**Kick-off: modular linear axes**

Machine builders buy our aluminium machine profiles through dealers and then spend weeks turning them into slides. Dealers want ready units that they can stock without motors. We will develop three linear axes as one family, 600 of each a year.

| | A, fast | B, strong | C, free guide |
|---|---|---|---|
| Stroke, at least | 500 mm | 380 mm | 150 mm |
| Load, level and centred | 110 kg | 600 kg | 110 kg |
| Driving force | 900 N | 2,500 N | no drive |
| Speed | 3 m/s with 20 kg | 0.2 m/s | moved by the machine |
| Overall length, at most | 950 mm | 900 mm | 460 mm |
| Slot nuts on the carriage, two rows | M8, 96 mm apart | M8, 50 mm apart | M10, 126 mm apart |

- No unit may be wider than 210 mm or stand higher than 120 mm above the table. One of each together may weigh 30 kg.
- Dealers fit motors with a 47 mm centring spigot and four M6 screws on a 42 mm square. On A the motor has a 10 mm keyed shaft and gives up to 19 N m. B must offer a 12 mm keyed shaft.
- A is bolted down from above with M8. B and C are held by M6 slot nuts in their undersides.
- B works among chips and dust. They must stay out of its guide and drive, and it must take grease without being taken apart. A and C see ordinary workshop dust.
- No carriage may run off its guide. Switches, brakes and cables belong to the customer's machine.
- Dealers' workshops must be able to replace wearing parts with hand tools.

We cannot harden or grind steel in house, and three fitters do all the assembly.

The designer's answer:

## What 19 N m and 3 m/s decide

A needs speed and B needs force, so I size both drives at the brief's limits. C only has to guide.

| Choice | Taken | Rejected | What settles it |
|---|---|---|---|
| A's drive | toothed belt | 20 mm ball screw, 20 mm lead | 3 m/s needs 9,000 rpm. With a 17 mm root and the 690 mm span of a 500 mm stroke, the screw whirls at about 6,800 rpm |
| B's drive | ball screw 20 × 5 | A's belt and pulley | 2,500 N × 20.7 mm = 52 N m, against 19 N m from A's motor. The screw needs 2,500 × 5 / (2π × 0.9) = 2.2 N m |
| A's guide | rollers on round rods | ball rail | a rail needs a seat milled along the whole profile; rods lie in extruded seats |
| B's seal | steel strip | bellows folding to a sixth | bellows add 2 × 76 mm to the 758 mm that a 380 mm stroke needs: 910 against 900 |
| C's carriage | its own, 190 wide | A's, 144 wide | M10 slots 126 apart would leave 1.5 mm of side wall |

C has no belt to house, so its rail is a flat 80 × 40 section. A's profile is 60 × 60, and the belt returns through its core.

## A straight track without grinding

A runs on 10 mm rods and C on 12 mm rods, bought hardened and ground. Each is laid sideways into an open seat, whose lips are then rolled over it. The closed mouths are 8.5 and 10.9 mm wide, narrower than the rods, so the rods cannot come out.

Four grooved rollers carry each carriage. Two sit on plain bolts and two on eccentric bolts with 0.5 mm throw. The fitter turns these until the play is gone, so the distance between the rods needs no fine tolerance; they must still lie parallel. At 110 kg each roller carries 1,079 / 4 = 270 N along its axis. Oiled felts in the end plates wipe the rods.

A rests on two brackets 630 mm apart. With half the inertia of a solid 60 mm square, 110 kg at mid-span bends the profile by about 0.15 mm. The bracket jaws reach into round grooves low in its flanks. At 5 kN a screw their eight M8 press it down with about 16 kN, and friction then holds some 2.4 kN lengthwise.

## 900 N from the customer's motor

The pulley may have a pitch radius of 19 / 900 = 21.1 mm at most. At 5 mm pitch, 26 teeth give 20.7 mm and need 18.6 N m; 27 teeth would need 19.3. The 26 teeth leave only 2% for friction, which has to be measured; if it takes more, the pulleys need fewer teeth. The coupling's claws are cut on the pulley itself, which saves a second hub.

With 900 N of pretension neither run goes slack, even at the ends of travel. With the carriage beside the motor, the short run takes nearly all the driving force as well. The pulley then sees up to 1,800 + 900 = 2,700 N, or 1,350 N on each 30 × 47 × 9 bearing.

One 47 mm bore through the pulley block takes both bearings and the motor's spigot. It also crosses the line of any long screw into the profile's upper ports. The block is therefore screwed on at the bottom only. At the top, studs in the profile enter blind sockets, and dog-point grubs from the sides catch their collars. If the carriage presses on the block's upper edge with 900 N, each stud holds about 900 × 61.5 / 54 / 2 = 510 N. The guide rods locate the block, one in a round socket and one in a slot.

Each belt end is clamped between an adjuster and a plate with eight tooth grooves. Grub screws in the carriage push the adjusters inward to tension the belt.

## Thrust and chips in B

B's screw is held by a matched angular-contact pair at the drive end and floats in one bearing at the other. The ball nut sits in a receiver on two size 20 runner blocks. The receiver's 22 mm neck passes through a 24 mm slot, and its wings carry the carriage.

With 600 kg on the wings' outer edges, the bending stress across the screw holes beside the neck is 2,943 N × 17.5 mm / 525 mm³, or about 100 MPa. Six M5 screws at about 6 kN hold 5.4 kN by friction against the 2,500 N thrust. If they slip, the ends of the carriage's pocket catch the receiver.

A 33 × 0.2 mm stainless strip covers the slot, held down by magnetic tape. It rises 7.8 mm over the receiver on 65 mm radii, which bends it to 200,000 × 0.1 / 65 = about 310 MPa, moderate for spring-hard steel. It stays flat stock.

## What 600 a year allows

| Pieces | Material | Process and what it asks |
|---|---|---|
| Profiles, C rail, carriages | 6063-T6 | extruded; slots and screw ports lie in the section |
| Guide rods | hardened shaft steel | sawn, chamfered |
| Pulley and bearing blocks | 6061-T6 | milled; seats bored in one set-up |
| Nut receiver | 6061-T6 | extruded, then milled |
| Pulleys | C45 | toothed bar, turned; claws milled with R1 roots |
| Roller and eccentric bolts | 42CrMo4 | turned |
| Anchor studs; lock rings | 11SMnPb30; S355 | turned |
| Belt adjusters, bracket jaws | 6063-T6 | extruded, drilled |
| Bracket bases, rail caps, belt plates | 6061-T6 | sawn from flat bar; belt plates' tooth grooves milled |
| Wiper plates, end plates | PA6-GF30 | moulded; cored from the back, 1° draft |
| Snap-in covers | PP | moulded; beads on slit tabs |
| Strip sliders; strip keys | acetal | moulded; laser-cut |
| Felts; backing plates | felt; stainless 304 | die-cut; laser-cut |
| Cover strip | stainless 301 | cut from coil |

Belt, coupling hub and spider, rollers, bearings, ball screw, ball rail, magnetic tape, seals, rubber buffers, nipples and fasteners are bought. There are no cables or hoses.

## Fitting and upkeep

- **A:** roll in the rods and fit the studs. Slide on the carriage, set its eccentrics, slide on a wiper plate from each end and lay the toothed plates in the belt way. Thread the belt through the blocks, mount them, clamp the belt ends, slide the carriage over the adjusters and tension the belt. Screw on the wiper plates, then add coupling, covers and brackets.
- **B:** build rail, runner blocks, receiver and screw as one group and slide it in. Screw the rail down from below, held against its left kerb. Then come blocks, bearings, strip and carriage.
- **C:** roll in the rods, slide on the carriage, and fit the wiper plates. Screw the buffers to the caps, then the caps to the rail.

B takes grease through a capped 20 mm hole in each side, with the carriage moved until a nipple lines up.

## Against the brief

| Target | Verdict |
|---|---|
| Strokes 500 / 380 / 150 mm | Met: 576 / 430 / 154 |
| Lengths 950 / 900 / 460 mm | Met: 862 as drawn / 808 with shaft / 412 |
| 210 wide, 120 high | Met: 190 on C, 106 on B |
| 30 kg together | Met by estimate for what is drawn: 26.1 kg. The parts still missing may add 3.9 kg and have to be weighed in |
| 110 kg on A and C | To be tested: 270 N along each roller's axis |
| 600 kg on B | Met: about 100 MPa in the wings, where 6061-T6 yields at about 240, and 3 kN on each runner block, rated above 10 kN |
| 900 N on A | To be tested for starting and braking, with 1,800 N in the belt. Missed as a steady pull: the coupling's 12.5 N m allows 600 N. A needs one rated for 19 N m steadily; if its claws no longer pass the 30 mm bearings, the pulley needs a separate hub after all |
| 2,500 N on B | Met for strength: the carriage's screws hold 5.4 kN, and the ball screw buckles only above 30 kN; bearing life to be tested |
| 3 m/s with 20 kg | To be tested: 900 N on 22 kg gets there in 0.11 m |
| 0.2 m/s on B | Met: 2,400 rpm; the screw whirls at about 6,400 |
| Motor faces and shafts | Spigot, screws and shaft sizes fit. Missed for a motor bolted straight on: A's coupling hub stands 9.5 mm out of the face and B's shaft 28 mm, so each must come with a spacer housing, A's long enough for the stronger coupling; B's has to suit the dealers' coupling and motor shaft, and may be 900 − 780 = 120 mm long at most |
| Slot nuts, mounting | Met: slots 96 / 50 / 126 mm apart; A's brackets have 9 mm holes for M8 from above, B and C M6 slots underneath |
| Chips kept out of B | To be tested |
| Workshop dust on A and C | To be tested, with the oiled felts |
| Three fitters | Not shown: 1,800 units a year make 600 for each, so a trial build of every unit has to be timed |
| Greasing B without taking it apart | Met: only a snap-in cap comes off. The nut's nipple sits near the hole's edge and takes a nozzle of 7 mm at most |
| Carriages stay on | Met at creeping speed; impact to be tested |
| Wearing parts replaced by hand | Met, for the guide rods only together with their profile: we sell both profiles with rods rolled in as spare parts, which hand tools can exchange |

The end stops are the weakest point. Caps no taller than C's rail would catch its wiper plates by only about 0.9 mm around each rod. C's caps are therefore 6 mm aluminium plates that reach 25 mm up in front of the carriage's own aluminium. A push of 3 kN up there bends one to 3,000 × 23 / 404 = about 170 MPa. Each carries two rubber buffers, in line with the wiper plate's M10 screws. If each gives 3 mm at about 100 N/mm, the two take 0.9 J and stop 110 kg from √(2 × 0.9 / 110) = 0.13 m/s; from any higher speed the customer's machine has to brake C. A and B still need buffers at both ends, which will take some of the spare stroke. A's must absorb 22 × 3² / 2 = 99 J of motion, which limits A to √(2 × 99 / 112) = 1.3 m/s with 110 kg, and up to 900 N × 38 mm = 34 J from a motor that pushes on. Stopping within those (576 − 500) / 2 = 38 mm takes at least 99 / 0.038 = 2.6 kN, more than the brackets' 2.4 kN, so A needs more brackets, and its studs have to be worked out for the force passed on. B's must take 600 × 0.2² / 2 = 12 J, the motor's own spin and its push of 2,500 N within (430 − 380) / 2 = 25 mm. B's end plates meet the bearing blocks over a height of only 5.5 mm, so a place for its buffers has to be worked out too. The pulley block is down to 1.25 mm of wall where the circlip grooves pass its outer face. That stays open: both blocks must grow 2 mm outward, which makes A 866 mm long, against 950.

The model below still lacks the buffers of A and B, A's further brackets, its longer pulley blocks, its stronger coupling and both spacer housings. I won't release A or B before its stops and buffers are in, nor without its housing, nor A without the stronger coupling and the longer blocks. The spare profiles go on sale together with A and C.

design.py (build123d, millimetres) builds the pieces and their assembly, and ends with product, the parts list, where each made piece names the folder of its shop programs. Its other words: bodies: what moves as one, the first standing still; joins: how the copies of a body hold; joints: a tree, each at 0 in the pose drawn; flexible: thin and springy; stops: copies that meet at the end of a range; couples: gears, screws, belts and cables; order: each copy with the way it comes from, and how far; show: about six seconds of the product at work; stands: false if it is held, hung or bolted down; mounted: what a wall, door or bench holds; bends: pressed aside as the other moves; in_place: wound, tied or threaded where it sits; carries: the load of its use; yearly: how many are made in a year; spec: the ratings, loads, sizes and flows of such a product; tools: tool points with their payload; unit: two parts of one bought reducer or screw. Part 1 of 2:

FILE: design.py
"""Three modular linear axes: belt axis A (size 60), enclosed ball-screw axis B (size 80), flat roller guide C (size 80).

Each unit has its origin in the middle of its profile's underside: x across, y along, z up.
"""
from math import acos, cos, degrees, pi, radians, sin, tan
from types import SimpleNamespace as Sizes

from build123d import *


# ---------------------------------------------------------------- common sizes
LEFT, RIGHT, NEAR, FAR, DOWN, UP = (-1, 0, 0), (1, 0, 0), (0, -1, 0), (0, 1, 0), (0, 0, -1), (0, 0, 1)
BOTH = (-1, 1)
PITCH = {3: 0.5, 4: 0.7, 5: 0.8, 6: 1, 8: 1.25, 10: 1.5}  # ISO 261 coarse
CORE = {3: 2.5, 4: 3.3, 5: 4.2, 6: 5, 8: 6.8, 10: 8.5}
CLEAR = {3: 3.4, 4: 4.5, 5: 5.5, 6: 6.6, 8: 9, 10: 11}  # ISO 273 medium
HEAD = {3: 5.5, 4: 7, 5: 8.5, 6: 10, 8: 13, 10: 16}  # ISO 4762
KEY = {3: 2.5, 4: 3, 5: 4, 6: 5, 8: 6, 10: 8}
BUTTON = {5: (9.5, 2.75, 3), 6: (10.5, 3.3, 4)}  # ISO 7380: head, height, key
COUNTERSINK_M4 = 9  # ISO 10642
LEAD_IN = 0.5
EDGE_R = 2  # outer corners of the extrusions
WALL, RIB, DRAFT, BLEND = 2, 1.5, 1, 0.8  # mouldings
PRESS = 0.1  # drive-in nipples
BEAD = Sizes(high=0.35, w=5, ramp=30, slit=1.2, groove=48, groove_w=1.85)  # two on each snap-in cap, on tabs slit free of its skirt
SKIRT, CAP_PLAY = 0.9, 0.1  # a cap's skirt, and the play on its diameter
PRY = Sizes(w=4, high=0.6, deep=1.2)  # notch for a screwdriver
K5 = 0.01  # interference of a journal in a bearing's inner ring, ISO 286 k5
TOP_SLOT = Sizes(lip=3.5, wide=15, deep=9)  # M8 slot nuts on A, M10 on C; the mouth of C's is the ISO 273 fine clearance
SIDE_SLOT = Sizes(mouth=8.5, lip=3, wide=13, deep=8.5)  # M6 slot nuts
BASE_SLOT = Sizes(mouth=7, lip=2, wide=11, deep=6.5)  # M6 slot nuts
NUT_WINDOW = Sizes(w=BASE_SLOT.wide + 0.2, long=24, deep=4, r=3, from_end=20)  # slot nuts drop into the base slots here
MOTOR_BORE, MOTOR_SQUARE, MOTOR_THREAD, MOTOR_DRILL = 47, 42, 10, 12  # motor face: centring bore, four M6
NIPPLE = Sizes(head=6, high=2, shank=4, long=2, bore=1.5, seat=4, rib=0.2)  # DIN 3405 drive-in nipple

# ---------------------------------------------------------------- roller guides of A and C
ROLLER = Sizes(bore=12, d=35, wide=15.9, hub=18)  # LFR 5201 track roller
SHIM, SHIM_POCKET_D, SHIM_POCKET = 1, 20, 0.5  # DIN 988 12 x 18
BOLT = Sizes(flange=19, flange_h=2.5, flats=17, journal=11.98, journal_h=16.5, spigot=9.97, spigot_h=5, throw=0.5)
BOLT_SEAT_D, BOLT_SEAT, BOLT_THREAD, BOLT_SCREW, LOCK_WASHER = 10, 5.5, 17, 35, 0.7
RUN_GAP, WIPE_GAP, ROD_GAP = 1, 0.6, 0.4  # carriage and wiper plate to the rail, wiper plate to the rod
ROD_EASE, ROD_LIP = 0.1, Sizes(w=2.6, high=0.5)  # as extruded, a groove is this much larger in radius, and a seat's lips stand open and proud
FELT = Sizes(high=12, past=3.5, press=0.6)  # past: beyond the nipple; press: on the rod
OIL_ROOM = Sizes(high=10, from_rod=10)  # between nipple and felt; the wall toward the rod stays thick for the end stop
BACKING = Sizes(thick=0.5, play=0.2)  # shuts the felts' pockets
PLATE_THREAD = {4: 12, 8: 18, 10: 22}  # depth of the end screws' threads

A = Sizes(rail_w=60, rail_h=60, length=744, rod=10, rod_z=45, roller_x=48, roller_reach=20.65, roller_y=53,
          width=144, top=79, bottom=31, body=148, plate=10, bay=67, slot_x=48, slot_mouth=10, side_slots=(),
          screws=[(25.5, 69, 8)], nipple=(50, 43), felt=6, backing=140, at=35)
C = Sizes(rail_w=80, rail_h=40, length=400, rod=12, rod_z=20, roller_x=59.25, roller_reach=21.75, roller_y=79,
          width=190, top=70, bottom=3, body=202, plate=12, bay=80, slot_x=63, slot_mouth=10.5, side_slots=(12.5, 30),
          screws=[(35, 55, 10), (74, 50, 8), (88, 10, 4)], nipple=(64.5, 17.5), felt=8, backing=168, at=21)
# Coring in the right half of each wiper plate's back: left, right, low, high
A.pockets = [(1, 18.5, 62.7, 77), (32.7, 57.5, 53, 68), (32.7, 38.5, 66, 77), (59, 70, 53, 77), (55.5, 70, 33, 51.5), (32.7, 54, 33, 37)]
C.pockets = [(1, 34.2, 42.7, 68), (35.8, 53.5, 42.7, 68), (43.2, 65, 28.5, 41.2), (55, 65, 42.7, 52), (55, 69.5, 48, 59), (72.5, 84.5, 50.8, 68),
             (66.5, 84.5, 33, 45), (76, 84.5, 40, 49.2), (70, 93, 16, 31.5), (66.5, 73, 28.5, 31.5), (43.2, 84, 5, 11.5), (70, 84, 8, 14.5)]
for unit in (A, C):
    unit.top_slot = Sizes(mouth=unit.slot_mouth, **vars(TOP_SLOT))
    unit.rod_x = unit.roller_x - unit.roller_reach
    unit.shim_seat = unit.rod_z + ROLLER.wide / 2 + SHIM
    unit.shoulder = unit.shim_seat - SHIM_POCKET
    unit.rollers = [(sx * unit.roller_x, sy * unit.roller_y) for sx in BOTH for sy in BOTH]
    unit.ports = [(sx * x, z, m) for x, z, m in unit.screws for sx in BOTH]
    unit.stroke = unit.length - unit.body - 2 * unit.plate

# ---------------------------------------------------------------- A: belt axis
A_PORT_SQUARE, A_PORT_THREAD = 48, 16  # M6 end ports
A_PORT_LOW = (A.rail_h - A_PORT_SQUARE) / 2
A_PORT_HIGH = A_PORT_LOW + A_PORT_SQUARE
A_GROOVE_LOW = A.rail_h - A.rod_z
A_CORE_R, A_CORE_W, A_CORE_LOW, A_CORE_HIGH = 18, 28, 12.8, 44
A_VEE_X, A_VEE_W, A_VEE_DEEP = 15, 8, 4
A_LENS_OUT, A_LENS_R, A_LENS_H = 26, 21.5, 15
A_VOID = [(9, 4), (15, 7.3), (25, 4.6), (25, 7), (21, 8), (17.5, 10.5), (9, 10.5)]  # opens into each lower port
A_TOP_VOID, A_PORT_SLIT = Sizes(x=17.8, z=52.5, w=3.6, h=9), 2.4
BELT_MOUTH, BELT_LIP, BELT_WAY, BELT_FLOOR = 22, 2, 27, 46.5
MARK_Z, MARK = 55, 0.5  # fine line along the carriage's sides
BLOCK = Sizes(w=80, h=63, long=59, edge=2.5, axis_y=26, axis_z=35.5, screw=65, head_d=10.5, head_deep=6.2,
              window_w=29, window_h=46.4, window_r=4.5, window_deep=30, socket=8, grub_y=54.5)
A_BEARING = Sizes(bore=30, d=47, wide=9, at=15)  # 6906
A_CLIP = Sizes(groove=49.5, slot=1.85, thick=1.75, inner=41, lug=6.4)  # DIN 472 - 47
STUD = Sizes(thread=10, head=7, long=9.5, neck=4.2, neck_w=4, relief=4.6, relief_w=2, slot=1, slot_deep=1.2, socket=7.7, socket_deep=10)
STUD_GRUB = Sizes(m=5, long=12, dog=3.5, dog_long=2.5)  # ISO 4028: its dog stands behind the stud's collar
ROD_SOCKET, ROD_SLOT, ROD_STUB = 10.1, 10.9, 7.5  # one rod locates a block in a round socket, the other clocks it in a slot
A_ROD_LONG = A.length + 2 * ROD_STUB
STUD_NECK_AT = BLOCK.long - BLOCK.grub_y + (STUD_GRUB.dog - STUD.neck_w) / 2 + 0.05
BELT = Sizes(pitch=5, wide=25, back=1.6, tooth_r=1.49, tooth_at=0.57)  # HTD 5M
TEETH, PULLEY_D, PULLEY_W, PULLEY_SHOULDER, PULLEY_END = 26, 40.24, 27, 34, 25.5  # HTD 5M pulley
GROOVE = Sizes(deep=2.16, wide=3.05, flank=6, tip_r=0.45)  # HTD 5M
PULLEY_Y = A.length / 2 + BLOCK.long - BLOCK.axis_y
BELT_LAND = BLOCK.axis_z + PULLEY_D / 2
CLAW = Sizes(d=29.6, inner=17, angle=45, long=11)  # size 14 jaw coupling
CLAW_ROOT_R = 1  # on the pulley's claws, under the spider
SPIDER = Sizes(d=30, ring=16.6, bore=10, thick=10, nub=1.5, angle=46)  # its teeth are squeezed between the claws
HUB = Sizes(d=30, long=11, bore=10, key_w=3, key_to=6.4, slit=1, screw_at=10)
HUB_AT = PULLEY_END + SPIDER.thick + 2 * SPIDER.nub
CLAW_TURN = 90 + 4 * 360 / TEETH
ADJUSTER = Sizes(long=40, at=27.5, w=36, top=73, neck=20, fin=3, fin_to=28, screw_y=10, play=0.3)
ADJUSTER_THREAD, BELT_PLATE_H, BELT_PLATE_R = 35, 8, 1.5
COVER = Sizes(d=51, thick=1.8, skirt=6.2, seat=3.5)
BRACKET = Sizes(w=97, long=60, base=10, jaw=18, screw_y=20, seat=16, head_d=14, heel=4, relief=0.5, tongue_x=26.5, at=(-326, 304))
BRACKET_X = (A.rail_w + BRACKET.w) / 4

# ---------------------------------------------------------------- B: ball-screw axis
B = Sizes(size=80, length=688, width=80, top=106, bottom=82.5, body=246, plate=6, slot_x=25, screw_x=10, screw_z=100, at=86)
B.stroke = B.length - B.body - 2 * B.plate
B_ROOM, B_FLOOR, B_LIP, B_MOUTH, B_LIP_BEVEL = 50, 10, 4.5, 24, 2.5
SEAT_STOCK = 0.4  # on the floors and flanks of the seats for rail and runner blocks, as extruded
SEAT_RELIEF = 0.5  # the ground sides of rail and runner blocks bear on their seats' left flanks; the right flanks stand off
SEAT_X = SEAT_RELIEF / 2
DOWEL = Sizes(d=5, long=16, x=30.5, press=4.98, slip=5.02, drill=4.8, deep=9, drilled=9.5)  # two locate each bearing block
B_PORT_SQUARE, B_PORT_THREAD = 64, 21  # M8 end ports
B_PORTS = [(sx * B_PORT_SQUARE / 2, B.size / 2 + sz * B_PORT_SQUARE / 2) for sx in BOTH for sz in BOTH]
B_SLOT, B_SLOT_Z, B_BASE_SLOT_X = Sizes(mouth=8.5, lip=3, wide=11, deep=10), 19, 16
B_GROOVE = Sizes(z=61, w=6, deep=3)  # for limit switches
B_VOID = Sizes(x=32, z=41.5, w=9, h=27)
B_TOP_SLOT = Sizes(mouth=10, lip=4.5, wide=16, deep=11)  # M8 slot nuts
B_SIDE_GROOVE = Sizes(z=93.5, w=8, deep=2.5)
SERVICE_Z, SERVICE_D, SERVICE_CAP = 41.5, 20, Sizes(d=23, thick=1.5, skirt=6.2, seat=3.5)
SCREW_Z = 61.5
END_BLOCK = Sizes(h=88, long=46, edge=1, pilot=6, seat=35, neck=28, head_d=14, head_deep=8.2, screw=55,
                  slot_w=B_SLOT.wide + 0.2, slot_r=2.5, slot_from=9.5, grub_x=14, grub_y=42.5, mouth_w=37, mouth_h=3, mouth_deep=8)
B_BEARING = Sizes(bore=15, d=35, wide=11)  # 7202 and 6202
RING = Sizes(m=36, pitch=1, bore=30, long=7, nose=34.4, nose_long=1.5, slot=4, slot_deep=1.5)  # one clamps the fixed bearings, one the ball nut
SHAFT_CLIP = Sizes(groove=14.3, slot=1.1, thick=1, outer=19, lug=3.6)  # DIN 471 - 15
SPACER = Sizes(d=21, thick=4)  # under the locknut
FIXED_AT, FLOAT_AT = END_BLOCK.seat - 2 * B_BEARING.wide, END_BLOCK.seat - B_BEARING.wide - 1
B_END = B.length / 2 + END_BLOCK.long
SCREW = Sizes(d=20, lead=5, stub=3, thread=10, shaft=12, shaft_long=27, key=4, key_long=20, key_deep=2.5, centre=3.35)  # the drive end fits a BK15 / FK15
LOCKNUT = Sizes(d=24, thick=8.6, slot=4, slotted=5.5, collar=20)  # GUK M15 x 1
NUT = Sizes(d=33, g6=0.02, long=45, key=5, key_long=20, key_deep=2, lube_at=7, lube_w=3, lube_deep=1)  # cylindrical 20 x 5 nut, as Rexroth ZEM-E-S
RAIL = Sizes(w=20, h=17.5, long=686, pitch=60, screws=12, thread=10, head_d=11, head_deep=6.2, kerbs=24.2, kerb_h=1.5)  # size 20 ball rail
RUNNER = Sizes(w=44, long=77.5, steel=50.5, top=30, under=4.6, holes_x=32, holes_y=36, thread=7, at=43, port=31)
RAIL.seat, RUNNER.seat = RAIL.w + SEAT_RELIEF, RUNNER.w + SEAT_RELIEF
SEAL = Sizes(bore=4, cord=1.5, seat=7.2, squeezed=1.2)  # O-ring on the grease port in a runner block's end cap
RAIL_SCREWS = [(k - (RAIL.screws - 1) / 2) * RAIL.pitch for k in range(RAIL.screws)]
STRIP = Sizes(w=33, thick=0.2, recess=0.3, way=33.4, radius=65, tuck=7)
STRIP_LOW = B.size - STRIP.recess
MAGNET = Sizes(w=3, thick=1, way=3.2, way_deep=1.1, long=B.length - 2)  # one under each edge of the strip
MAGNET_X = (STRIP.way - MAGNET.way) / 2
RECEIVER = Sizes(long=170, w=48, low=B_FLOOR + RUNNER.top, skirt=3, shoulder=74, neck=22, bevel=3.7, wing_w=62, wing_low=81, top=88.5,
                 channel=34, floor=86, relief_y=78, relief=2.5, relief_r=3, bore=23, drilled=9.5, seat=69.5, deep_seat=44, head_d=9,
                 wing_screws=(-75, 0, 75), corner=4, duct=3, spot=8, sunk=2)
NUT_AT = RING.long - RECEIVER.long / 2  # the nut lies at the end toward the floating bearing
NUT_GRUB = (RECEIVER.w / 2, NUT_AT + NUT.long / 2 + 6, SCREW_Z)  # into the nut's keyway
RUNNER_NIPPLES = [(RECEIVER.w / 2, s * (RUNNER.at - RUNNER.port), 46) for s in BOTH]  # through the right service hole
NUT_NIPPLE = (-RECEIVER.w / 2, NUT_AT + NUT.long - NUT.lube_at, 48)  # through the left one, into the nut's grease groove
GREASE_POINTS = [*[(spot, 1) for spot in RUNNER_NIPPLES], (NUT_NIPPLE, -1)]
RUNNER_SCREWS = [(sx * RUNNER.holes_x / 2, end * RUNNER.at + sy * RUNNER.holes_y / 2) for end in BOTH for sy in BOTH for sx in BOTH]
SHORT_SCREWS, LONG_SCREWS = RUNNER_SCREWS[:2], RUNNER_SCREWS[2:]  # the short ones lie under the nut
WING_SCREWS = [(sx * B.slot_x, y) for sx in BOTH for y in RECEIVER.wing_screws]
STRIP_KEY = Sizes(long=22, w=8, thick=4, sunk=2.5, at=72, play=0.5)
STRIP_HIGH = RECEIVER.floor - STRIP_KEY.sunk + STRIP_KEY.thick
STRIP_ANGLE = degrees(acos(1 - (STRIP_HIGH - STRIP_LOW) / (2 * STRIP.radius + STRIP.thick)))
STRIP_TUNNEL, WING_HEAD_D, WING_HEAD_DEEP, B_PLATE_THREAD = 92, 9.8, 3, 12
WING_POCKET = Sizes(w=RECEIVER.wing_w + 0.5, long=RECEIVER.long + 0.2, r=5.5, lead=1)  # its ends take the screw's thrust
SLIDER = Sizes(w=32.8, skid=2.5, rib=2.8, rise=0.8, top=11.3, web=2, web_x=12, nose=1.5, play=0.2, lift=0.2, lead=2)  # play behind the end plate, lift under the pin
PIN = Sizes(d=4, long=40, groove=4.1, groove_long=43)
SLIDER_LOW = STRIP_LOW + STRIP.thick
PIN_Y = B.body / 2 - SLIDER.play - SLIDER.rib - PIN.d / 2
PIN_Z = STRIP_TUNNEL - PIN.d / 2  # a new strip passes straight through under the pins
SEAT_COVER = Sizes(sunk=1, thick=1.2, edge=0.8)
B_PLATE_FLOOR = 2.8

# ---------------------------------------------------------------- C: flat guide
C_PORTS = [(sx * 32, C.rod_z + sz * 12) for sx in BOTH for sz in BOTH]  # M6 end ports
C_PORT_THREAD, C_BASE_SLOT_X, C_ROD_LONG = 14, 18, C.length - 0.2
C_GROOVE = Sizes(w=9, floor=4, deep=3)
C_RAIL_VOID = Sizes(x=14.5, z=22, w=23, h=23)
C_VOIDS = [Sizes(x=13.5, z=55.5, w=22, h=19), Sizes(x=48.5, z=45, w=9, h=22), Sizes(x=75, z=37.5, w=14, h=8)]
CAP = Sizes(thick=6, w=90, low=0.5, high=65.5, head=11.3, screw=16)  # low: clear of the table
BUFFER = Sizes(d=20, high=10, seat=3, head_d=8.5, screw=8)
C_BUFFERS = [(s * C.screws[0][0], C.screws[0][1]) for s in BOTH]  # in line with the wiper plates' M10 screws
C.stroke -= 2 * BUFFER.high

# ---------------------------------------------------------------- where the units stand
A_AT, B_AT, C_AT = Vector(-258, 205, BRACKET.base), Vector(0, B_END, 0), Vector(243, 452, 0)

ABOVE, BELOW = (Align.CENTER, Align.CENTER, Align.MIN), (Align.CENTER, Align.CENTER, Align.MAX)
STANDING, HANGING = (Align.CENTER, Align.MIN), (Align.CENTER, Align.MAX)
CUT = Mode.SUBTRACT


# ================================================================ features
def facing(point, way):
    return Location(Plane(origin=point, z_dir=way))


def holes(spots, way, *steps):
    """Stepped holes from each spot along way; a step is (diameter, depth)."""
    with Locations(*[facing(spot, way) for spot in spots]):
        for d, depth in steps:
            Cylinder(d / 2, depth, align=ABOVE, mode=CUT)


def cones(spots, way, d_from, d_to, depth, mode=CUT):
    with Locations(*[facing(spot, way) for spot in spots]):
        Cone(d_from / 2, d_to / 2, depth, align=ABOVE, mode=mode)


def countersinks(spots, way, d, hole):
    cones(spots, way, d, hole, (d - hole) / 2)


def lead_ins(spots, way, d):
    countersinks(spots, way, d + 2 * LEAD_IN, d)


def drafted(depth):
    """What a diameter loses over depth in the mould."""
    return 2 * depth * tan(radians(DRAFT))


def pair(x, z):
    return Locations((-x, z), (x, z))


def t_slots(slot, places):
    """T-slots; a place is (x, z, turn), and turn 0 opens upward."""
    with Locations(*[Location((x, z), turn) for x, z, turn in places]):
        Rectangle(slot.mouth, 2 * slot.lip + 1, mode=CUT)
        with Locations((0, -slot.lip)):
            RectangleRounded(slot.wide, slot.deep - slot.lip, 0.8, align=HANGING, mode=CUT)


def voids(*kinds):
    for void in kinds:
        with pair(void.x, void.z):
            RectangleRounded(void.w, void.h, min(void.w / 2 - 0.3, 3), mode=CUT)


def mirrored(points):
    """An outline from its right half."""
    return [*points, *[(-x, z) for x, z in reversed(points) if x]]


def shape(points, mode=Mode.ADD):
    area = sum(a[0] * b[1] - b[0] * a[1] for a, b in zip(points, [*points[1:], points[0]]))
    return Polygon(*(points if area > 0 else points[::-1]), align=None, mode=mode)


def turned(points):
    """Revolves an outline of (radius, z) about z."""
    with BuildSketch(Plane.XZ) as outline:
        shape(points)
    revolve(outline.sketch, Axis.Z)


def socket(across, top, depth):
    with BuildSketch(Plane.XY.offset(top)) as hexagon:
        RegularPolygon(across / 2, 6, major_radius=False)
    extrude(hexagon.sketch, -depth, mode=CUT)


def rod_seats(unit, rolled):
    """The rods are laid into the open extruded seats; then the proud lips are rolled over flush, and grip them from end to end."""
    if rolled:
        with pair(unit.rod_x, unit.rod_z):
            Circle(unit.rod / 2, mode=CUT)
        return
    with pair(unit.rail_w / 2, unit.rod_z):
        RectangleRounded(2 * ROD_LIP.high, unit.rod + 2 * ROD_LIP.w, ROD_LIP.high - 0.05)
    with pair(unit.rod_x + unit.rod, unit.rod_z):
        SlotOverall(3 * unit.rod, unit.rod + 2 * ROD_EASE, mode=CUT)


def window_spots(length, *slots):
    return [(x, end * (length / 2 - NUT_WINDOW.from_end), 0) for end in BOTH for x in slots]


def nut_windows(spots):
    with BuildSketch() as windows:
        with Locations(*spots):
            RectangleRounded(NUT_WINDOW.w, NUT_WINDOW.long, NUT_WINDOW.r)
    extrude(windows.sketch, NUT_WINDOW.deep, mode=CUT)


def front_edges(moulding):
    return moulding.faces().sort_by(Axis.Z)[-1].outer_wire().edges()


def tap_ports(ports, length, m, depth):
    """Threads in the extruded ports, from both ends."""
    for end in BOTH:
        holes([(x, end * length / 2, z) for x, z in ports], (0, -end, 0), (m, depth))


def sectors(inner, outer, angle, turns):
    """Claws or teeth of a jaw coupling, between two diameters."""
    with BuildSketch() as claws:
        for turn in turns:
            shape([(0, 0), *[(outer * cos(radians(turn + s * angle / 2)), outer * sin(radians(turn + s * angle / 2))) for s in BOTH]])
        Circle(outer / 2, mode=Mode.INTERSECT)
        Circle(inner / 2, mode=CUT)
    return claws.sketch


# ================================================================ roller guides
def slot_places(unit):
    top = [(s * unit.slot_x, unit.top, 0) for s in BOTH]
    return top, [(s * unit.width / 2, unit.top - drop, -90 * s) for s in BOTH for drop in unit.side_slots]


def wrap_outline(unit, gap):
    """What carriage and wiper plate share: the U round the rail, with its slots."""
    with BuildSketch() as outline:
        with Locations((0, unit.bottom)):
            RectangleRounded(unit.width, unit.top - unit.bottom, EDGE_R, align=STANDING)
        with Locations((0, unit.rail_h + gap)):
            RectangleRounded(unit.rail_w + 2 * gap, 2 * unit.rail_h, EDGE_R + gap, align=HANGING, mode=CUT)
        for slot, places in zip((unit.top_slot, SIDE_SLOT), slot_places(unit)):
            if places:
                t_slots(slot, places)
    return outline.sketch


def roller_bay_and_ports(unit):
    with Locations((0, unit.shoulder)):
        RectangleRounded(2 * unit.bay, unit.top, EDGE_R, align=HANGING, mode=CUT)
    for x, z, m in unit.screws:
        with pair(x, z):
            Circle(CORE[m] / 2, mode=CUT)


def roller_seats(unit):
    holes([(x, y, unit.shoulder) for x, y in unit.rollers], UP, (SHIM_POCKET_D, SHIM_POCKET))
    spots = [(x, y, unit.shim_seat) for x, y in unit.rollers]
    holes(spots, UP, (BOLT_SEAT_D, BOLT_SEAT), (6, BOLT_THREAD), (CORE[6], unit.top - TOP_SLOT.deep - unit.shim_seat + 1))
    lead_ins(spots, UP, BOLT_SEAT_D)


def felt_box(unit):
    """Inner and outer x of the right-hand felt's pocket."""
    return unit.rail_w / 2 + WIPE_GAP, unit.nipple[0] + FELT.past


def head_seat(unit, m):
    """What is left of the wiper plate under a screw's head."""
    return min(unit.plate - m, 2 * WALL)


def wiper_body(unit):
    """The wiper plate before it is cored out. Like all end plates it lies on its back, at z = 0."""
    with BuildPart() as body:
        with BuildSketch():
            add(wrap_outline(unit, WIPE_GAP))
            with pair(unit.rod_x, unit.rod_z):
                Circle(unit.rod / 2 + ROD_GAP, mode=CUT)
        extrude(amount=unit.plate, taper=DRAFT)
        round_the_rail = lambda p: abs(p.X) < unit.rod_x + unit.rod and p.Y < unit.rail_h + WALL
        fillet([edge for edge in front_edges(body) if not round_the_rail(edge.center())], BLEND)
        for x, z, m in unit.ports:
            deep = unit.plate - head_seat(unit, m)
            cones([(x, z, unit.plate)], DOWN, HEAD[m] + 0.4 + drafted(deep), HEAD[m] + 0.4, deep)
            holes([(x, z, 0)], UP, (CLEAR[m], unit.plate))
        holes([(s * unit.nipple[0], unit.nipple[1], unit.plate) for s in BOTH], DOWN, (NIPPLE.shank - PRESS, unit.plate))
    return body.part


def backing_recess(unit):
    """It keeps a wall's thickness from the wiper plate's edges and slots."""
    low, high = unit.bottom + WALL, unit.top - WALL
    with BuildSketch() as recess:
        with Locations((0, low)):
            Rectangle(unit.backing, high - TOP_SLOT.deep - low, align=STANDING)
            Rectangle(2 * (unit.slot_x - WALL) - TOP_SLOT.wide, high - low, align=STANDING)
        fillet(recess.vertices(), 1)
    return recess.sketch


def wiper_rooms(unit):
    """In the wiper plate's back: coring for an even wall, the backing plate's recess, and each felt's pocket with its oil room."""
    _, x1 = felt_box(unit)
    with BuildPart() as rooms:
        for left, right, low, high in unit.pockets:
            with BuildSketch():
                with pair((left + right) / 2, (low + high) / 2):
                    RectangleRounded(right - left, high - low, 1)
            extrude(amount=unit.plate - WALL, taper=DRAFT)
        for x, z, m in unit.ports:  # screw bosses
            cones([(x, z, 0)], UP, HEAD[m] + 2 * WALL, HEAD[m] + 2 * WALL + drafted(unit.plate), unit.plate)
        extrude(backing_recess(unit), BACKING.thick, taper=DRAFT)
        for x0, high, deep in ((unit.rod_x, FELT.high, BACKING.thick + unit.felt), (unit.rod_x + OIL_ROOM.from_rod, OIL_ROOM.high, unit.plate - WALL)):
            with BuildSketch():
                with pair((x0 + x1) / 2, unit.rod_z):
                    RectangleRounded(x1 - x0, high, 0.5)
            extrude(amount=deep, taper=DRAFT)
    return rooms.part


def cored(body, rooms):
    with BuildPart() as moulding:
        add(body)
        add(rooms, mode=CUT)
    return moulding.part


def wiper_plate(unit):
    return cored(wiper_body(unit), wiper_rooms(unit))


def backing_outline(unit):
    with BuildSketch() as outline:
        add(offset(backing_recess(unit), -BACKING.play, mode=Mode.PRIVATE))
        with Locations((0, unit.rail_h + RUN_GAP)):
            RectangleRounded(unit.rail_w + 2 * RUN_GAP, 2 * unit.rail_h, EDGE_R + RUN_GAP, align=HANGING, mode=CUT)
        with pair(unit.rod_x, unit.rod_z):
            Circle(unit.rod / 2 + RUN_GAP, mode=CUT)
        for x, z, m in unit.ports:
            if abs(x) < unit.backing / 2:
                with Locations((x, z)):
                    Circle(CLEAR[m] / 2, mode=CUT)
    return outline.sketch


def backing_plate(unit):
    """The wiper plate's screws clamp it to the carriage, between the felts and the rollers."""
    with BuildPart() as plate:
        extrude(backing_outline(unit), BACKING.thick)
    return plate.part


def felt_outline(unit):
    x0, x1 = felt_box(unit)
    with BuildSketch() as outline:
        with Locations(((x0 + x1) / 2 - unit.rod_x, 0)):
            RectangleRounded(x1 - x0, FELT.high, 0.5)
        Circle(unit.rod / 2 - FELT.press, mode=CUT)
    return outline.sketch


def felt(unit):
    with BuildPart() as pad:
        extrude(felt_outline(unit), unit.felt)
    return pad.part


def guide_rod(d, length):
    with BuildPart() as rod:
        Cylinder(d / 2, length)
        chamfer(rod.edges().filter_by(GeomType.CIRCLE), LEAD_IN)
    return rod.part


def roller_bolt(throw):
    """The journal stands on z = 0; the spigot and the screw hole lie throw beside its axis."""
    with BuildPart() as bolt:
        r = BOLT.journal / 2
        turned([(0, -BOLT.flange_h), (BOLT.flange / 2, -BOLT.flange_h), (BOLT.flange / 2, 0), (r, 0),
                (r, BOLT.journal_h - 0.3), (r - 0.3, BOLT.journal_h), (0, BOLT.journal_h)])
        with Locations((throw, 0, BOLT.journal_h)):
            Cylinder(BOLT.spigot / 2, BOLT.spigot_h, align=ABOVE)
        chamfer(bolt.edges().sort_by(Axis.Z)[-1], LEAD_IN)
        holes([(throw, 0, -BOLT.flange_h)], UP, (CLEAR[6], BOLT.flange_h + BOLT.journal_h + BOLT.spigot_h))
        if throw:
            with Locations(*[(0, s * BOLT.flange, 0) for s in BOTH]):
                Box(BOLT.flange, 2 * BOLT.flange - BOLT.flats, BOLT.flange_h, align=BELOW, mode=CUT)
    return bolt.part


def make_roller_bolt():
    return roller_bolt(0)


def make_eccentric_bolt():
    return roller_bolt(BOLT.throw)


# ================================================================ A
def a_profile_section(rolled):
    with BuildSketch(Plane.XZ) as section:
        RectangleRounded(A.rail_w, A.rail_h, EDGE_R, align=STANDING)
        with Locations((0, A.rail_h / 2)):
            with BuildSketch(mode=Mode.PRIVATE) as lenses:
                Rectangle(2 * A_LENS_OUT, A_LENS_H)
                Circle(A_LENS_R, mode=CUT)
                fillet(lenses.vertices(), 1)
            with BuildSketch(mode=Mode.PRIVATE) as core:
                Circle(A_CORE_R)
                with Locations((0, A_CORE_LOW - A.rail_h / 2)):
                    Rectangle(A.rail_w, A_CORE_HIGH - A_CORE_LOW, align=STANDING, mode=Mode.INTERSECT)
                    RectangleRounded(A_CORE_W, A_CORE_HIGH - A_CORE_LOW, 1, align=STANDING)
            add([lenses.sketch, core.sketch], mode=CUT)
        with pair(A.rod_x + ROD_EASE, A_GROOVE_LOW):
            Circle(A.rod / 2 + ROD_EASE, mode=CUT)
        rod_seats(A, rolled)
        with Locations((0, BELT_FLOOR)):
            RectangleRounded(BELT_WAY, A.rail_h - BELT_LIP - BELT_FLOOR, 0.5, align=STANDING, mode=CUT)
            Rectangle(BELT_MOUTH, A.rail_h, align=STANDING, mode=CUT)
        t_slots(BASE_SLOT, [(0, 0, 180)])
        for s in BOTH:
            shape([(s * A_VEE_X - A_VEE_W / 2, 0), (s * A_VEE_X + A_VEE_W / 2, 0), (s * A_VEE_X, A_VEE_DEEP)], CUT)
            with BuildSketch(mode=CUT) as void:
                shape([(s * x, z) for x, z in A_VOID])
                fillet(void.vertices(), 1)
        voids(A_TOP_VOID)
        with pair((A_TOP_VOID.x + A_PORT_SQUARE / 2) / 2, A_PORT_HIGH):
            Rectangle(A_PORT_SQUARE / 2 - A_TOP_VOID.x, A_PORT_SLIT, mode=CUT)
        for z in (A_PORT_LOW, A_PORT_HIGH):
            with pair(A_PORT_SQUARE / 2, z):
                Circle(CORE[6] / 2, mode=CUT)
    return section.sketch


def a_ports():
    return [(s * A_PORT_SQUARE / 2, z) for z in (A_PORT_LOW, A_PORT_HIGH) for s in BOTH]


A_WINDOWS = window_spots(A.length, 0)


def make_a_profile(rolled=True):
    with BuildPart() as profile:
        extrude(a_profile_section(rolled), A.length / 2, both=True)
        tap_ports(a_ports(), A.length, 6, A_PORT_THREAD)
        nut_windows(A_WINDOWS)
    return profile.part


def make_a_rod():
    return guide_rod(A.rod, A_ROD_LONG)


def a_carriage_section():
    port_x, port_z, _ = A.screws[0]
    with BuildSketch(Plane.XZ) as section:
        add(wrap_outline(A, RUN_GAP))
        roller_bay_and_ports(A)
        with Locations((0, ADJUSTER.top + ADJUSTER.play)):  # way for the belt adjusters
            RectangleRounded(ADJUSTER.w + 2 * ADJUSTER.play, A.top - A.bottom, 0.5, align=HANGING, mode=CUT)
        with Locations((0, port_z)):
            Rectangle(2 * port_x, ADJUSTER.fin + 2 * ADJUSTER.play, mode=CUT)
        with pair(A.width / 2, MARK_Z):
            Circle(MARK, mode=CUT)
    return section.sketch


def make_a_carriage():
    with BuildPart() as carriage:
        extrude(a_carriage_section(), A.body / 2, both=True)
        tap_ports([port[:2] for port in A.ports], A.body, 8, ADJUSTER_THREAD)
        roller_seats(A)
    return carriage.part


def make_a_wiper_plate():
    return wiper_plate(A)


def make_a_backing_plate():
    return backing_plate(A)


def make_a_felt():
    return felt(A)


def motor_spots(u, v):
    return [(u + su * MOTOR_SQUARE / 2, v + sv * MOTOR_SQUARE / 2) for su in BOTH for sv in BOTH]


ROD_SOCKETS = [(A.rod_x, BLOCK.long, A.rod_z), *[(s * A.rod_x, BLOCK.long, A_GROOVE_LOW) for s in BOTH]]


def make_pulley_block():
    """The outer face is at y = 0."""
    with BuildPart() as block:
        Box(BLOCK.w, BLOCK.long, BLOCK.h, align=(Align.CENTER, Align.MIN, Align.MIN))
        chamfer(block.edges().filter_by(Axis.X).group_by(Axis.Z)[-1].sort_by(Axis.Y)[0], BLOCK.edge)
        for s in BOTH:
            x, way = s * BLOCK.w / 2, (-s, 0, 0)
            holes([(x, BLOCK.axis_y, BLOCK.axis_z)], way, (MOTOR_BORE, BLOCK.w / 2))
            lead_ins([(x, BLOCK.axis_y, BLOCK.axis_z)], way, MOTOR_BORE)
            holes([(s * (A_BEARING.at + A_BEARING.wide), BLOCK.axis_y, BLOCK.axis_z)], (s, 0, 0), (A_CLIP.groove, A_CLIP.slot))
            holes([(x - s * COVER.seat, BLOCK.axis_y, BLOCK.axis_z)], way, (BEAD.groove, BEAD.groove_w))
            holes([(x, y, z) for y, z in motor_spots(BLOCK.axis_y, BLOCK.axis_z)], way, (6, MOTOR_THREAD - 1), (CORE[6], MOTOR_DRILL - 1))
            holes([(x, BLOCK.grub_y, z) for z in (A_GROOVE_LOW, A.rod_z)], way, (5, BLOCK.w / 2 - A.rod_x))
            holes([(x, BLOCK.grub_y, A_PORT_HIGH)], way, (STUD_GRUB.m, (BLOCK.w - A_PORT_SQUARE) / 2))
        with BuildSketch(Plane.XZ.offset(-BLOCK.long)):  # belt window
            with Locations((0, BLOCK.axis_z)):
                RectangleRounded(BLOCK.window_w, BLOCK.window_h, BLOCK.window_r)
        extrude(amount=BLOCK.window_deep, mode=CUT)
        holes([(s * A_PORT_SQUARE / 2, 0, A_PORT_LOW) for s in BOTH], FAR, (BLOCK.head_d, BLOCK.head_deep), (CLEAR[6], BLOCK.long))
        holes(ROD_SOCKETS, NEAR, (ROD_SOCKET, BLOCK.socket))
        with BuildSketch(Plane.XZ.offset(-BLOCK.long)):
            with Locations((-A.rod_x, A.rod_z)):
                SlotOverall(ROD_SLOT, ROD_SOCKET)
        extrude(amount=BLOCK.socket, mode=CUT)
        holes([(s * A_PORT_SQUARE / 2, BLOCK.long, A_PORT_HIGH) for s in BOTH], NEAR, (STUD.socket, STUD.socket_deep))
    return block.part


def make_anchor_stud():
    with BuildPart() as stud:
        r, neck, relief = STUD.head / 2, STUD.neck / 2, STUD.relief / 2
        turned([(0, -STUD.thread), (relief, -STUD.thread), (3, -STUD.thread + 3 - relief), (3, -STUD.relief_w), (relief, -STUD.relief_w), (relief, 0), (r, 0),
                (r, STUD_NECK_AT - STUD.neck_w / 2), (neck, STUD_NECK_AT - STUD.neck_w / 2), (neck, STUD_NECK_AT + STUD.neck_w / 2),
                (r, STUD_NECK_AT + STUD.neck_w / 2), (r, STUD.long - LEAD_IN), (r - LEAD_IN, STUD.long), (0, STUD.long)])
        with Locations((0, 0, STUD.long)):
            Box(STUD.head, STUD.slot, STUD.slot_deep, align=BELOW, mode=CUT)
    return stud.part


def toothed_bar_section():
    """HTD 5M: round grooves whose flanks open a little, and rounded tips."""
    rim, r, lean = PULLEY_D / 2, GROOVE.wide / 2, radians(GROOVE.flank)
    centre = rim - GROOVE.deep + r
    x, y = -r * sin(lean), r * cos(lean)
    with BuildSketch() as section:
        Circle(rim)
        with PolarLocations(centre, TEETH):
            Circle(r, mode=CUT)
            shape([(x, -y), (x + r, -y - r * tan(lean)), (x + r, y + r * tan(lean)), (x, y)], CUT)
        fillet([v for v in section.vertices() if Vector(v).length > rim - 0.01], GROOVE.tip_r)
    return section.sketch


def claw_gaps():
    """What is milled away round the pulley's two claws; its rounded floor leaves their root radius."""
    with BuildPart() as gaps:
        with BuildSketch(Plane.XY.offset(PULLEY_END)):
            Circle(PULLEY_D / 2)
            add(sectors(CLAW.inner, 2 * PULLEY_D, CLAW.angle, (0, 180)), mode=CUT)
        extrude(amount=CLAW.long)
        fillet(gaps.edges().group_by(Axis.Z)[0], CLAW_ROOT_R)
    return gaps.part


def make_pulley():
    """The axis is z, with the claws on top."""
    with BuildPart() as pulley:
        r, shoulder, seat, top = (A_BEARING.bore + K5) / 2, PULLEY_SHOULDER / 2, A_BEARING.at + A_BEARING.wide, PULLEY_END + CLAW.long
        turned([(0, -PULLEY_END), (r - LEAD_IN, -PULLEY_END), (r, LEAD_IN - PULLEY_END), (r, -A_BEARING.at), (shoulder, -A_BEARING.at),
                (shoulder, A_BEARING.at), (r, A_BEARING.at), (r, seat), (CLAW.d / 2, PULLEY_END), (CLAW.d / 2, top), (0, top)])
        extrude(toothed_bar_section(), PULLEY_W / 2, both=True)
        add(claw_gaps(), mode=CUT)
    return pulley.part


def adjuster_section():
    _, port_z, _ = A.screws[0]
    low, under = BELT_LAND + BELT.back, A.rail_h + RUN_GAP
    with BuildSketch(Plane.XZ) as section:
        with Locations((0, under)):
            RectangleRounded(ADJUSTER.w, ADJUSTER.top - under, 0.5, align=STANDING)
        with Locations((0, low)):
            RectangleRounded(ADJUSTER.neck, ADJUSTER.top - low, 0.5, align=STANDING)
        with Locations((0, port_z)):
            RectangleRounded(2 * ADJUSTER.fin_to, ADJUSTER.fin, 0.5)
    return section.sketch


def make_belt_adjuster():
    with BuildPart() as adjuster:
        extrude(adjuster_section(), ADJUSTER.long / 2, both=True)
        spots = [(0, s * ADJUSTER.screw_y, ADJUSTER.top) for s in BOTH]
        holes(spots, DOWN, (CLEAR[4], ADJUSTER.top - BELT_LAND))
        countersinks(spots, DOWN, COUNTERSINK_M4, CLEAR[4])
    return adjuster.part


def plate_grooves():
    count = ADJUSTER.long // BELT.pitch
    return [(k - (count - 1) / 2) * BELT.pitch for k in range(count)]


def make_belt_plate():
    """The toothed face is at z = 0."""
    with BuildPart() as plate:
        Box(BELT.wide, ADJUSTER.long, BELT_PLATE_H, align=BELOW)
        with BuildSketch(Plane.YZ):
            with Locations(*[(y, 0) for y in plate_grooves()]):
                SlotCenterToCenter(2 * BELT.tooth_at, 2 * BELT_PLATE_R, rotation=90)
        extrude(amount=BELT.wide, both=True, mode=CUT)
        holes([(0, s * ADJUSTER.screw_y, -BELT_PLATE_H) for s in BOTH], UP, (4, BELT_PLATE_H))
    return plate.part


BEAD_RUN = BEAD.high / tan(radians(BEAD.ramp))


def beads(r, ledge, tip):
    """Two short beads on a skirt of radius r: a ramp from z = ledge lets them cam out, and a lead-in runs down to tip."""
    with BuildPart(mode=Mode.PRIVATE) as ring:
        turned([(r - 0.4, ledge), (r, ledge), (r + BEAD.high, ledge - BEAD_RUN), (r - 0.15, tip), (r - 0.4, tip)])
        with Locations((0, 0, ledge)):
            Box(3 * r, BEAD.w + BEAD.slit, ledge - tip, align=BELOW, mode=Mode.INTERSECT)
    return ring.part


def slits(r, tip, root):
    """They free the two tabs that carry the beads."""
    with BuildPart(mode=Mode.PRIVATE) as gaps:
        with BuildSketch(Plane.XY.offset(root)):
            with Locations(*[(0, s * (BEAD.w + BEAD.slit) / 2) for s in BOTH]):
                Rectangle(3 * r, BEAD.slit)
        extrude(amount=tip - root, taper=-DRAFT / 2)
    return gaps.part


def pry_notch(sizes, side, reach=WALL):
    """Under a cap's flange, out to reach beyond its rim."""
    with BuildPart(mode=Mode.PRIVATE) as notch:
        with Locations((side * (sizes.d / 2 + (reach - PRY.deep) / 2), 0, 0)):
            Box(reach + PRY.deep, PRY.w, PRY.high, align=ABOVE)
    return notch.part


def plug(bore, sizes):
    """A snap-in cap whose flange stands on z = 0."""
    r, t, flange, ledge = (bore - CAP_PLAY) / 2, sizes.thick, sizes.d / 2, -sizes.seat
    with BuildPart() as cap:
        turned([(0, t), (flange - t / 3, t), (flange, t - t / 3), (flange, 0), (r, 0), (r, ledge), (r - 0.15, -sizes.skirt),
                (r - SKIRT + 0.05, -sizes.skirt), (r - SKIRT - 0.05, 0), (0, 0)])
        add(beads(r, ledge, -sizes.skirt))
        add([slits(r, -sizes.skirt, 0), *[pry_notch(sizes, side) for side in BOTH]], mode=CUT)
    return cap.part


def make_bore_cover():
    return plug(MOTOR_BORE, COVER)


def bracket_spots(x, z):
    return [(x, s * BRACKET.screw_y, z) for s in BOTH]


def make_bracket_base():
    with BuildPart() as base:
        Box(BRACKET.w, BRACKET.long, BRACKET.base, align=BELOW)
        for s in BOTH:
            holes(bracket_spots(s * BRACKET_X, 0), DOWN, (8, BRACKET.base))
            holes([(s * BRACKET_X, 0, 0)], DOWN, (CLEAR[8], BRACKET.base))
    return base.part


def jaw_section():
    inner, outer = A.rail_w / 2 + 0.2, BRACKET.w / 2
    with BuildSketch(Plane.XZ) as section:
        with Locations((A.rod_x + ROD_EASE, A_GROOVE_LOW)):
            Circle(A.rod / 2 + ROD_EASE)
        shape([(BRACKET.tongue_x, 0), (outer, 0), (outer, BRACKET.jaw), (BRACKET.tongue_x, BRACKET.jaw)], Mode.INTERSECT)
        shape([(inner, BRACKET.relief), (outer - BRACKET.heel, BRACKET.relief), (outer - BRACKET.heel, 0), (outer, 0), (outer, BRACKET.jaw), (inner, BRACKET.jaw)])
        fillet(section.vertices().group_by(Axis.X)[-1].sort_by(Axis.Y)[-1], 1.5)
    return section.sketch


def make_bracket_jaw():
    with BuildPart() as jaw:
        extrude(jaw_section(), BRACKET.long / 2, both=True)
        holes(bracket_spots(BRACKET_X, BRACKET.jaw), DOWN, (BRACKET.head_d, BRACKET.jaw - BRACKET.seat), (CLEAR[8], BRACKET.jaw))
        holes([(BRACKET_X, 0, BRACKET.jaw)], DOWN, (CLEAR[8], BRACKET.jaw))
    return jaw.part


# ================================================================ B
def b_profile_section():
    with BuildSketch(Plane.XZ) as section:
        RectangleRounded(B.size, B.size, EDGE_R, align=STANDING)
        with Locations((0, B_FLOOR)):
            RectangleRounded(B_ROOM, B.size - B_LIP - B_FLOOR, 1.5, align=STANDING, mode=CUT)
            Rectangle(B_MOUTH, B.size, align=STANDING, mode=CUT)
        shape(mirrored([(B_MOUTH / 2 + B_LIP_BEVEL, B.size - B_LIP), (B_MOUTH / 2, B.size - B_LIP + B_LIP_BEVEL)]), CUT)
        with Locations((0, B_FLOOR)):  # the rail's seat between two kerbs
            Rectangle(RAIL.kerbs, RAIL.kerb_h, align=STANDING)
        with Locations((0, B_FLOOR + SEAT_STOCK)):
            Rectangle(RAIL.w - 2 * SEAT_STOCK, RAIL.kerb_h, align=STANDING, mode=CUT)
        with Locations((0, STRIP_LOW)):
            Rectangle(STRIP.way, 1, align=STANDING, mode=CUT)
        with pair(MAGNET_X, STRIP_LOW):
            Rectangle(MAGNET.way, MAGNET.way_deep, align=HANGING, mode=CUT)
        t_slots(B_SLOT, [(s * B.size / 2, B_SLOT_Z, -90 * s) for s in BOTH])
        t_slots(BASE_SLOT, [(s * B_BASE_SLOT_X, 0, 180) for s in BOTH])
        with pair(B.size / 2, B_GROOVE.z):
            RectangleRounded(2 * B_GROOVE.deep, B_GROOVE.w, 0.8, mode=CUT)
        voids(B_VOID)
        with Locations(*B_PORTS):
            Circle(CORE[8] / 2, mode=CUT)
    return section.sketch


B_WINDOWS = window_spots(B.length, -B_BASE_SLOT_X, B_BASE_SLOT_X)


def dowel_spots(y):
    return [(s * DOWEL.x, y, SCREW_Z) for s in BOTH]


def make_b_profile():
    with BuildPart() as profile:
        extrude(b_profile_section(), B.length / 2, both=True)
        with Locations((SEAT_X, 0, B_FLOOR)):
            Box(RAIL.seat, B.length, RAIL.kerb_h, align=ABOVE, mode=CUT)
        for end in BOTH:
            holes(dowel_spots(end * B.length / 2), (0, -end, 0), (DOWEL.press, DOWEL.deep), (DOWEL.drill, DOWEL.drilled))
        nut_windows(B_WINDOWS)
        tap_ports(B_PORTS, B.length, 8, B_PORT_THREAD)
        holes([(0, y, 0) for y in RAIL_SCREWS], UP, (RAIL.head_d, RAIL.head_deep), (CLEAR[6], B_FLOOR))
        for s in BOTH:
            holes([(s * B.size / 2, 0, SERVICE_Z)], (-s, 0, 0), (SERVICE_D, (B.size - B_ROOM) / 2))
    return profile.part


def make_bearing_block():
    """The outer face is at y = 0."""
    e = END_BLOCK
    with BuildPart() as block:
        Box(B.size, e.long, e.h, align=(Align.CENTER, Align.MIN, Align.MIN))
        chamfer(block.edges().filter_by(Axis.Y), e.edge)
        holes([(0, 0, SCREW_Z)], FAR, (MOTOR_BORE, e.pilot), (RING.m, FIXED_AT), (B_BEARING.d, e.seat), (e.neck, e.long))
        lead_ins([(0, 0, SCREW_Z)], FAR, MOTOR_BORE)
        lead_ins([(0, e.pilot, SCREW_Z)], FAR, RING.m)
        holes([(0, e.pilot, SCREW_Z)], NEAR, (BEAD.groove, BEAD.groove_w))
        holes(dowel_spots(e.long), NEAR, (DOWEL.slip, DOWEL.deep), (DOWEL.drill, DOWEL.drilled))
        lead_ins(dowel_spots(e.long), NEAR, DOWEL.slip)
        holes([(x, 0, z) for x, z in motor_spots(0, SCREW_Z)], FAR, (6, MOTOR_THREAD), (CORE[6], MOTOR_DRILL))
        holes([(x, 0, z) for x, z in B_PORTS], FAR, (e.head_d, e.head_deep), (CLEAR[8], e.long))
        for s in BOTH:  # entries for M6 slot nuts, as wide and deep as the slots that they feed
            with BuildSketch(Plane.YZ.offset(s * B.size / 2)):
                with Locations((e.slot_from, B_SLOT_Z)):
                    RectangleRounded(e.long, e.slot_w, e.slot_r, align=(Align.MIN, Align.CENTER))
            extrude(amount=-s * B_SLOT.deep, mode=CUT)
        with BuildSketch(Plane.XZ.offset(-e.long)):  # mouth for the cover strip
            with Locations((0, STRIP_LOW + e.mouth_h / 2)):
                SlotOverall(e.mouth_w, e.mouth_h)
        extrude(amount=e.mouth_deep, mode=CUT)
        holes([(s * e.grub_x, e.grub_y, e.h) for s in BOTH], DOWN, (4, e.h - STRIP_LOW - e.mouth_h / 2))
    return block.part


def make_lock_ring():
    """Its nose is on top."""
    g = RING
    with BuildPart() as ring:
        thread = g.long - g.nose_long
        turned([(g.bore / 2, 0), (g.m / 2, 0), (g.m / 2, thread - (g.m - g.nose) / 2), (g.nose / 2, thread), (g.nose / 2, g.long), (g.bore / 2, g.long)])
        with PolarLocations(g.bore / 2, 4):  # for a tube spanner
            Box(g.bore / 2, g.slot, g.slot_deep, align=ABOVE, mode=CUT)
    return ring.part


SEAT_COVER_R, SEAT_COVER_H = (MOTOR_BORE - CAP_PLAY) / 2, END_BLOCK.pilot - SEAT_COVER.sunk
SEAT_COVER_CREST = BEAD.groove_w - BEAD_RUN


def seat_cover_body():
    r, h, edge = SEAT_COVER_R, SEAT_COVER_H, SEAT_COVER.edge
    with BuildPart() as body:
        turned([(0, 0), (r - 0.15, 0), (r, SEAT_COVER_CREST), (r - 0.05, h - edge), (r - 0.05 - edge, h), (0, h)])
        add(beads(r, BEAD.groove_w, 0))
        with BuildSketch(Plane.XY.offset(h)):  # a screwdriver hooks under the face here
            with Locations((0, r)):
                Rectangle(PRY.w, 2 * (SKIRT + PRY.deep))
        extrude(amount=-SEAT_COVER.thick - PRY.high, taper=DRAFT, mode=CUT)
    return body.part


def seat_cover_rooms():
    r, roof = SEAT_COVER_R, SEAT_COVER_H - SEAT_COVER.thick
    with BuildPart() as rooms:
        Cone(r - SKIRT + 0.05, r - SKIRT, roof, align=ABOVE)
        add(slits(r, 0, roof))
    return rooms.part


def make_seat_cover():
    """A cup that snaps into the groove at the floor of the centring bore; its rim is at z = 0."""
    return cored(seat_cover_body(), seat_cover_rooms())


def make_service_cap():
    return plug(SERVICE_D, SERVICE_CAP)


def receiver_section():
    r = RECEIVER
    with BuildSketch(Plane.XZ) as section:
        flank, floor, foot = RUNNER.w / 2 - SEAT_STOCK, r.low - SEAT_STOCK, r.low - r.skirt
        shape(mirrored([(flank, floor), (flank, foot), (r.w / 2, foot), (r.w / 2, r.shoulder), (r.neck / 2 + r.bevel, r.shoulder), (r.neck / 2, r.shoulder + r.bevel),
                        (r.neck / 2, r.wing_low), (r.wing_w / 2, r.wing_low), (r.wing_w / 2, r.top), (r.channel / 2, r.top), (r.channel / 2, r.floor)]))
        fillet(section.vertices(), 0.5)
        with Locations((0, SCREW_Z)):
            Circle(r.bore / 2, mode=CUT)
    return section.sketch


def make_nut_receiver():
    r = RECEIVER
    with BuildPart() as receiver:
        extrude(receiver_section(), r.long / 2, both=True)
        with Locations(*[(sx * r.wing_w / 2, sy * r.long / 2, r.wing_low) for sx in BOTH for sy in BOTH]):  # corners that clear the seat's radius
            Box(r.corner * 2 ** 0.5, r.corner * 2 ** 0.5, r.top - r.wing_low, rotation=(0, 0, 45), align=ABOVE, mode=CUT)
        with Locations((SEAT_X, 0, r.low)):  # seat for the runner blocks
            Box(RUNNER.seat, r.long, r.skirt, align=BELOW, mode=CUT)
        holes([(0, -r.long / 2, SCREW_Z)], FAR, (RING.m, RING.long), (RING.m - RING.pitch, r.drilled), (NUT.d, RING.long + NUT.long))
        lead_ins([(0, r.drilled - r.long / 2, SCREW_Z)], FAR, NUT.d)
        holes([NUT_GRUB], LEFT, (NUT.key, r.w / 2))
        for spots, seat in ((LONG_SCREWS, r.seat), (SHORT_SCREWS, r.deep_seat)):
            holes([(x, y, r.top) for x, y in spots], DOWN, (r.head_d, r.top - seat), (CLEAR[5], r.top - r.low))
        with BuildSketch(Plane.XY.offset(r.floor)):  # reliefs under the strip's ramps
            with Locations(*[(0, s * r.long / 2) for s in BOTH]):
                RectangleRounded(r.channel, r.long - 2 * r.relief_y, r.relief_r)
        extrude(amount=-r.relief, mode=CUT)
        holes([(x, y, r.top) for x, y in WING_SCREWS], DOWN, (5, r.top - r.wing_low))
        with BuildSketch(Plane.XY.offset(r.floor)):
            with Locations(*[(0, s * STRIP_KEY.at) for s in BOTH]):
                SlotOverall(STRIP_KEY.long + STRIP_KEY.play, STRIP_KEY.w + STRIP_KEY.play)
        extrude(amount=-STRIP_KEY.sunk, mode=CUT)
        seat, deep = NIPPLE.shank - PRESS, r.sunk + NIPPLE.seat
        for spot, side in GREASE_POINTS:
            holes([spot], (-side, 0, 0), (r.spot, r.sunk), (seat, deep), (seat - 0.2, deep + 0.8), (r.duct, (r.w + r.duct) / 2))
        for _, y, z in RUNNER_NIPPLES:
            holes([(0, y, r.low)], UP, (r.duct, z - r.low))
    return receiver.part

def b_outline():
    with BuildSketch() as outline:
        with Locations((0, B.bottom)):
            RectangleRounded(B.width, B.top - B.bottom, EDGE_R, align=STANDING)
        t_slots(B_TOP_SLOT, [(s * B.slot_x, B.top, 0) for s in BOTH])
    return outline.sketch


def b_carriage_section():
    with BuildSketch(Plane.XZ) as section:
        add(b_outline())
        with Locations((0, STRIP_TUNNEL)):
            RectangleRounded(RECEIVER.channel, B.top - B.bottom, 0.8, align=HANGING, mode=CUT)
        with pair(B.width / 2, B_SIDE_GROOVE.z):
            RectangleRounded(2 * B_SIDE_GROOVE.deep, B_SIDE_GROOVE.w, 0.8, mode=CUT)
        with pair(B.screw_x, B.screw_z):
            Circle(CORE[5] / 2, mode=CUT)
    return section.sketch


# The receiver's seat and the grooves for the sliders' pins: places, outline, floor, lead-in
CARRIAGE_POCKETS = [([(0, 0)], (WING_POCKET.w, WING_POCKET.long, WING_POCKET.r), RECEIVER.top, WING_POCKET.lead),
                    ([(0, s * PIN_Y) for s in BOTH], (PIN.groove_long, PIN.groove, PIN.d / 2), PIN_Z + PIN.d / 2, LEAD_IN)]


def make_b_carriage():
    with BuildPart() as carriage:
        extrude(b_carriage_section(), B.body / 2, both=True)
        tap_ports([(s * B.screw_x, B.screw_z) for s in BOTH], B.body, 5, B_PLATE_THREAD)
        for spots, (w, long, r), top, lead in CARRIAGE_POCKETS:
            with BuildSketch(Plane.XY.offset(B.bottom)) as pockets:
                with Locations(*spots):
                    RectangleRounded(w, long, r)
            extrude(amount=top - B.bottom, mode=CUT)
            extrude(offset(pockets.sketch, lead, mode=Mode.PRIVATE), lead, taper=45, mode=CUT)
        holes([(x, y, B.top - B_TOP_SLOT.deep) for x, y in WING_SCREWS], DOWN, (WING_HEAD_D, WING_HEAD_DEEP), (CLEAR[5], B.top - B.bottom))
    return carriage.part


def b_plate_body():
    with BuildPart() as body:
        extrude(b_outline(), B.plate, taper=DRAFT)
        fillet(front_edges(body), BLEND)
        holes([(s * B.screw_x, B.screw_z, B.plate) for s in BOTH], DOWN, (BUTTON[5][0] + 0.3, B.plate - B_PLATE_FLOOR), (CLEAR[5], B.plate))
    return body.part


def b_plate_rooms():
    low, high = B.bottom + WALL, B.top - B_TOP_SLOT.deep - WALL
    upper, bay = B.top - WALL - high - RIB, (B.width - 2 * WALL + RIB) / 3
    with BuildPart() as rooms:
        with BuildSketch():
            with Locations(*[(k * bay, low) for k in (-1, 0, 1)]):
                RectangleRounded(bay - RIB, high - low, 1, align=STANDING)
            with Locations((0, high + RIB)):
                RectangleRounded(2 * B.screw_x - BUTTON[5][0] - 2 * WALL, upper, 1, align=STANDING)
            with pair((B.width / 2 + B.slot_x + B_TOP_SLOT.wide / 2) / 2, high + RIB):
                RectangleRounded(B.width / 2 - B.slot_x - B_TOP_SLOT.wide / 2 - 2 * WALL, upper, 1, align=STANDING)
        extrude(amount=B.plate - WALL, taper=DRAFT)
    return rooms.part


def make_b_end_plate():
    return cored(b_plate_body(), b_plate_rooms())


def make_strip_slider():
    """The sole is at z = 0, the pin at y = 0, the nose toward -y. It is pushed in under the pin, and its rib is caught between pin and end plate."""
    s, seat = SLIDER, PIN.d / 2
    nose, tail, top = -seat - s.rib - s.play - B.plate, seat + s.rib, s.top
    under_pin = PIN_Z - seat - s.lift - SLIDER_LOW
    with BuildPart() as slider:
        with BuildSketch(Plane.YZ):
            shape([(nose, 0), (-1, 0), (tail, s.rise), (tail, s.skid), (0.1 - seat, s.skid), (-seat - 0.1, top), (-tail + 0.2, top), (-tail, s.nose), (nose, s.nose)])
        extrude(amount=s.w / 2, both=True)
        with BuildSketch(Plane.XY.offset(s.skid)):  # webs that bear on the pin
            with pair(s.web_x, s.rib / 4):
                Rectangle(s.web, 2 * seat + 1.5 * s.rib)
        extrude(amount=under_pin - s.skid, taper=DRAFT)
        with BuildSketch(Plane.YZ):  # their lead-in
            shape([(seat / 2, under_pin), (tail, under_pin - s.lead), (tail, under_pin)])
        extrude(amount=s.w / 2, both=True, mode=CUT)
        with BuildSketch():
            with Locations((0, (nose + tail) / 2)):
                Rectangle(s.w, 2 * (tail - nose))
        extrude(amount=top, taper=DRAFT, mode=Mode.INTERSECT)
    return slider.part


def key_outline():
    with BuildSketch() as outline:
        SlotOverall(STRIP_KEY.long, STRIP_KEY.w)
    return outline.sketch


def make_strip_key():
    with BuildPart() as key:
        extrude(key_outline(), STRIP_KEY.thick)
    return key.part


STRIP_END = B.length / 2 + STRIP.tuck
STRIP_CREST = STRIP_KEY.at + STRIP_KEY.w / 2
STRIP_FOOT = STRIP_CREST + (2 * STRIP.radius + STRIP.thick) * sin(radians(STRIP_ANGLE))


def make_cover_strip():
    """A flat strip, drawn as it lies: pulled taut with 50 N, and sprung over the keys inside the carriage. Its underside is at z = 0."""
    rise, t, r = STRIP_HIGH - STRIP_LOW, STRIP.thick, STRIP.radius
    with BuildPart() as strip:
        with BuildSketch(Plane.YZ):
            with BuildLine():
                for lift in (0, t):
                    Line((B.at - STRIP_CREST, rise + lift), (B.at + STRIP_CREST, rise + lift))
                    for s in BOTH:
                        crest = JernArc((B.at + s * STRIP_CREST, rise + lift), (s, 0), r + lift, -s * STRIP_ANGLE)
                        foot = JernArc(crest @ 1, crest % 1, r + t - lift, s * STRIP_ANGLE)
                        Line(foot @ 1, (s * STRIP_END, lift))
                for s in BOTH:
                    Line((s * STRIP_END, 0), (s * STRIP_END, t))
            make_face()
        extrude(amount=STRIP.w / 2, both=True)
    return strip.part


# ================================================================ C
def c_rail_section(rolled):
    g = C_GROOVE
    with BuildSketch(Plane.XZ) as section:
        RectangleRounded(C.rail_w, C.rail_h, EDGE_R, align=STANDING)
        rod_seats(C, rolled)
        shape(mirrored([(g.floor / 2, C.rail_h - g.deep), (g.w / 2, C.rail_h)]), CUT)
        t_slots(BASE_SLOT, [(s * C_BASE_SLOT_X, 0, 180) for s in BOTH])
        voids(C_RAIL_VOID)
        with Locations(*C_PORTS):
            Circle(CORE[6] / 2, mode=CUT)
    return section.sketch
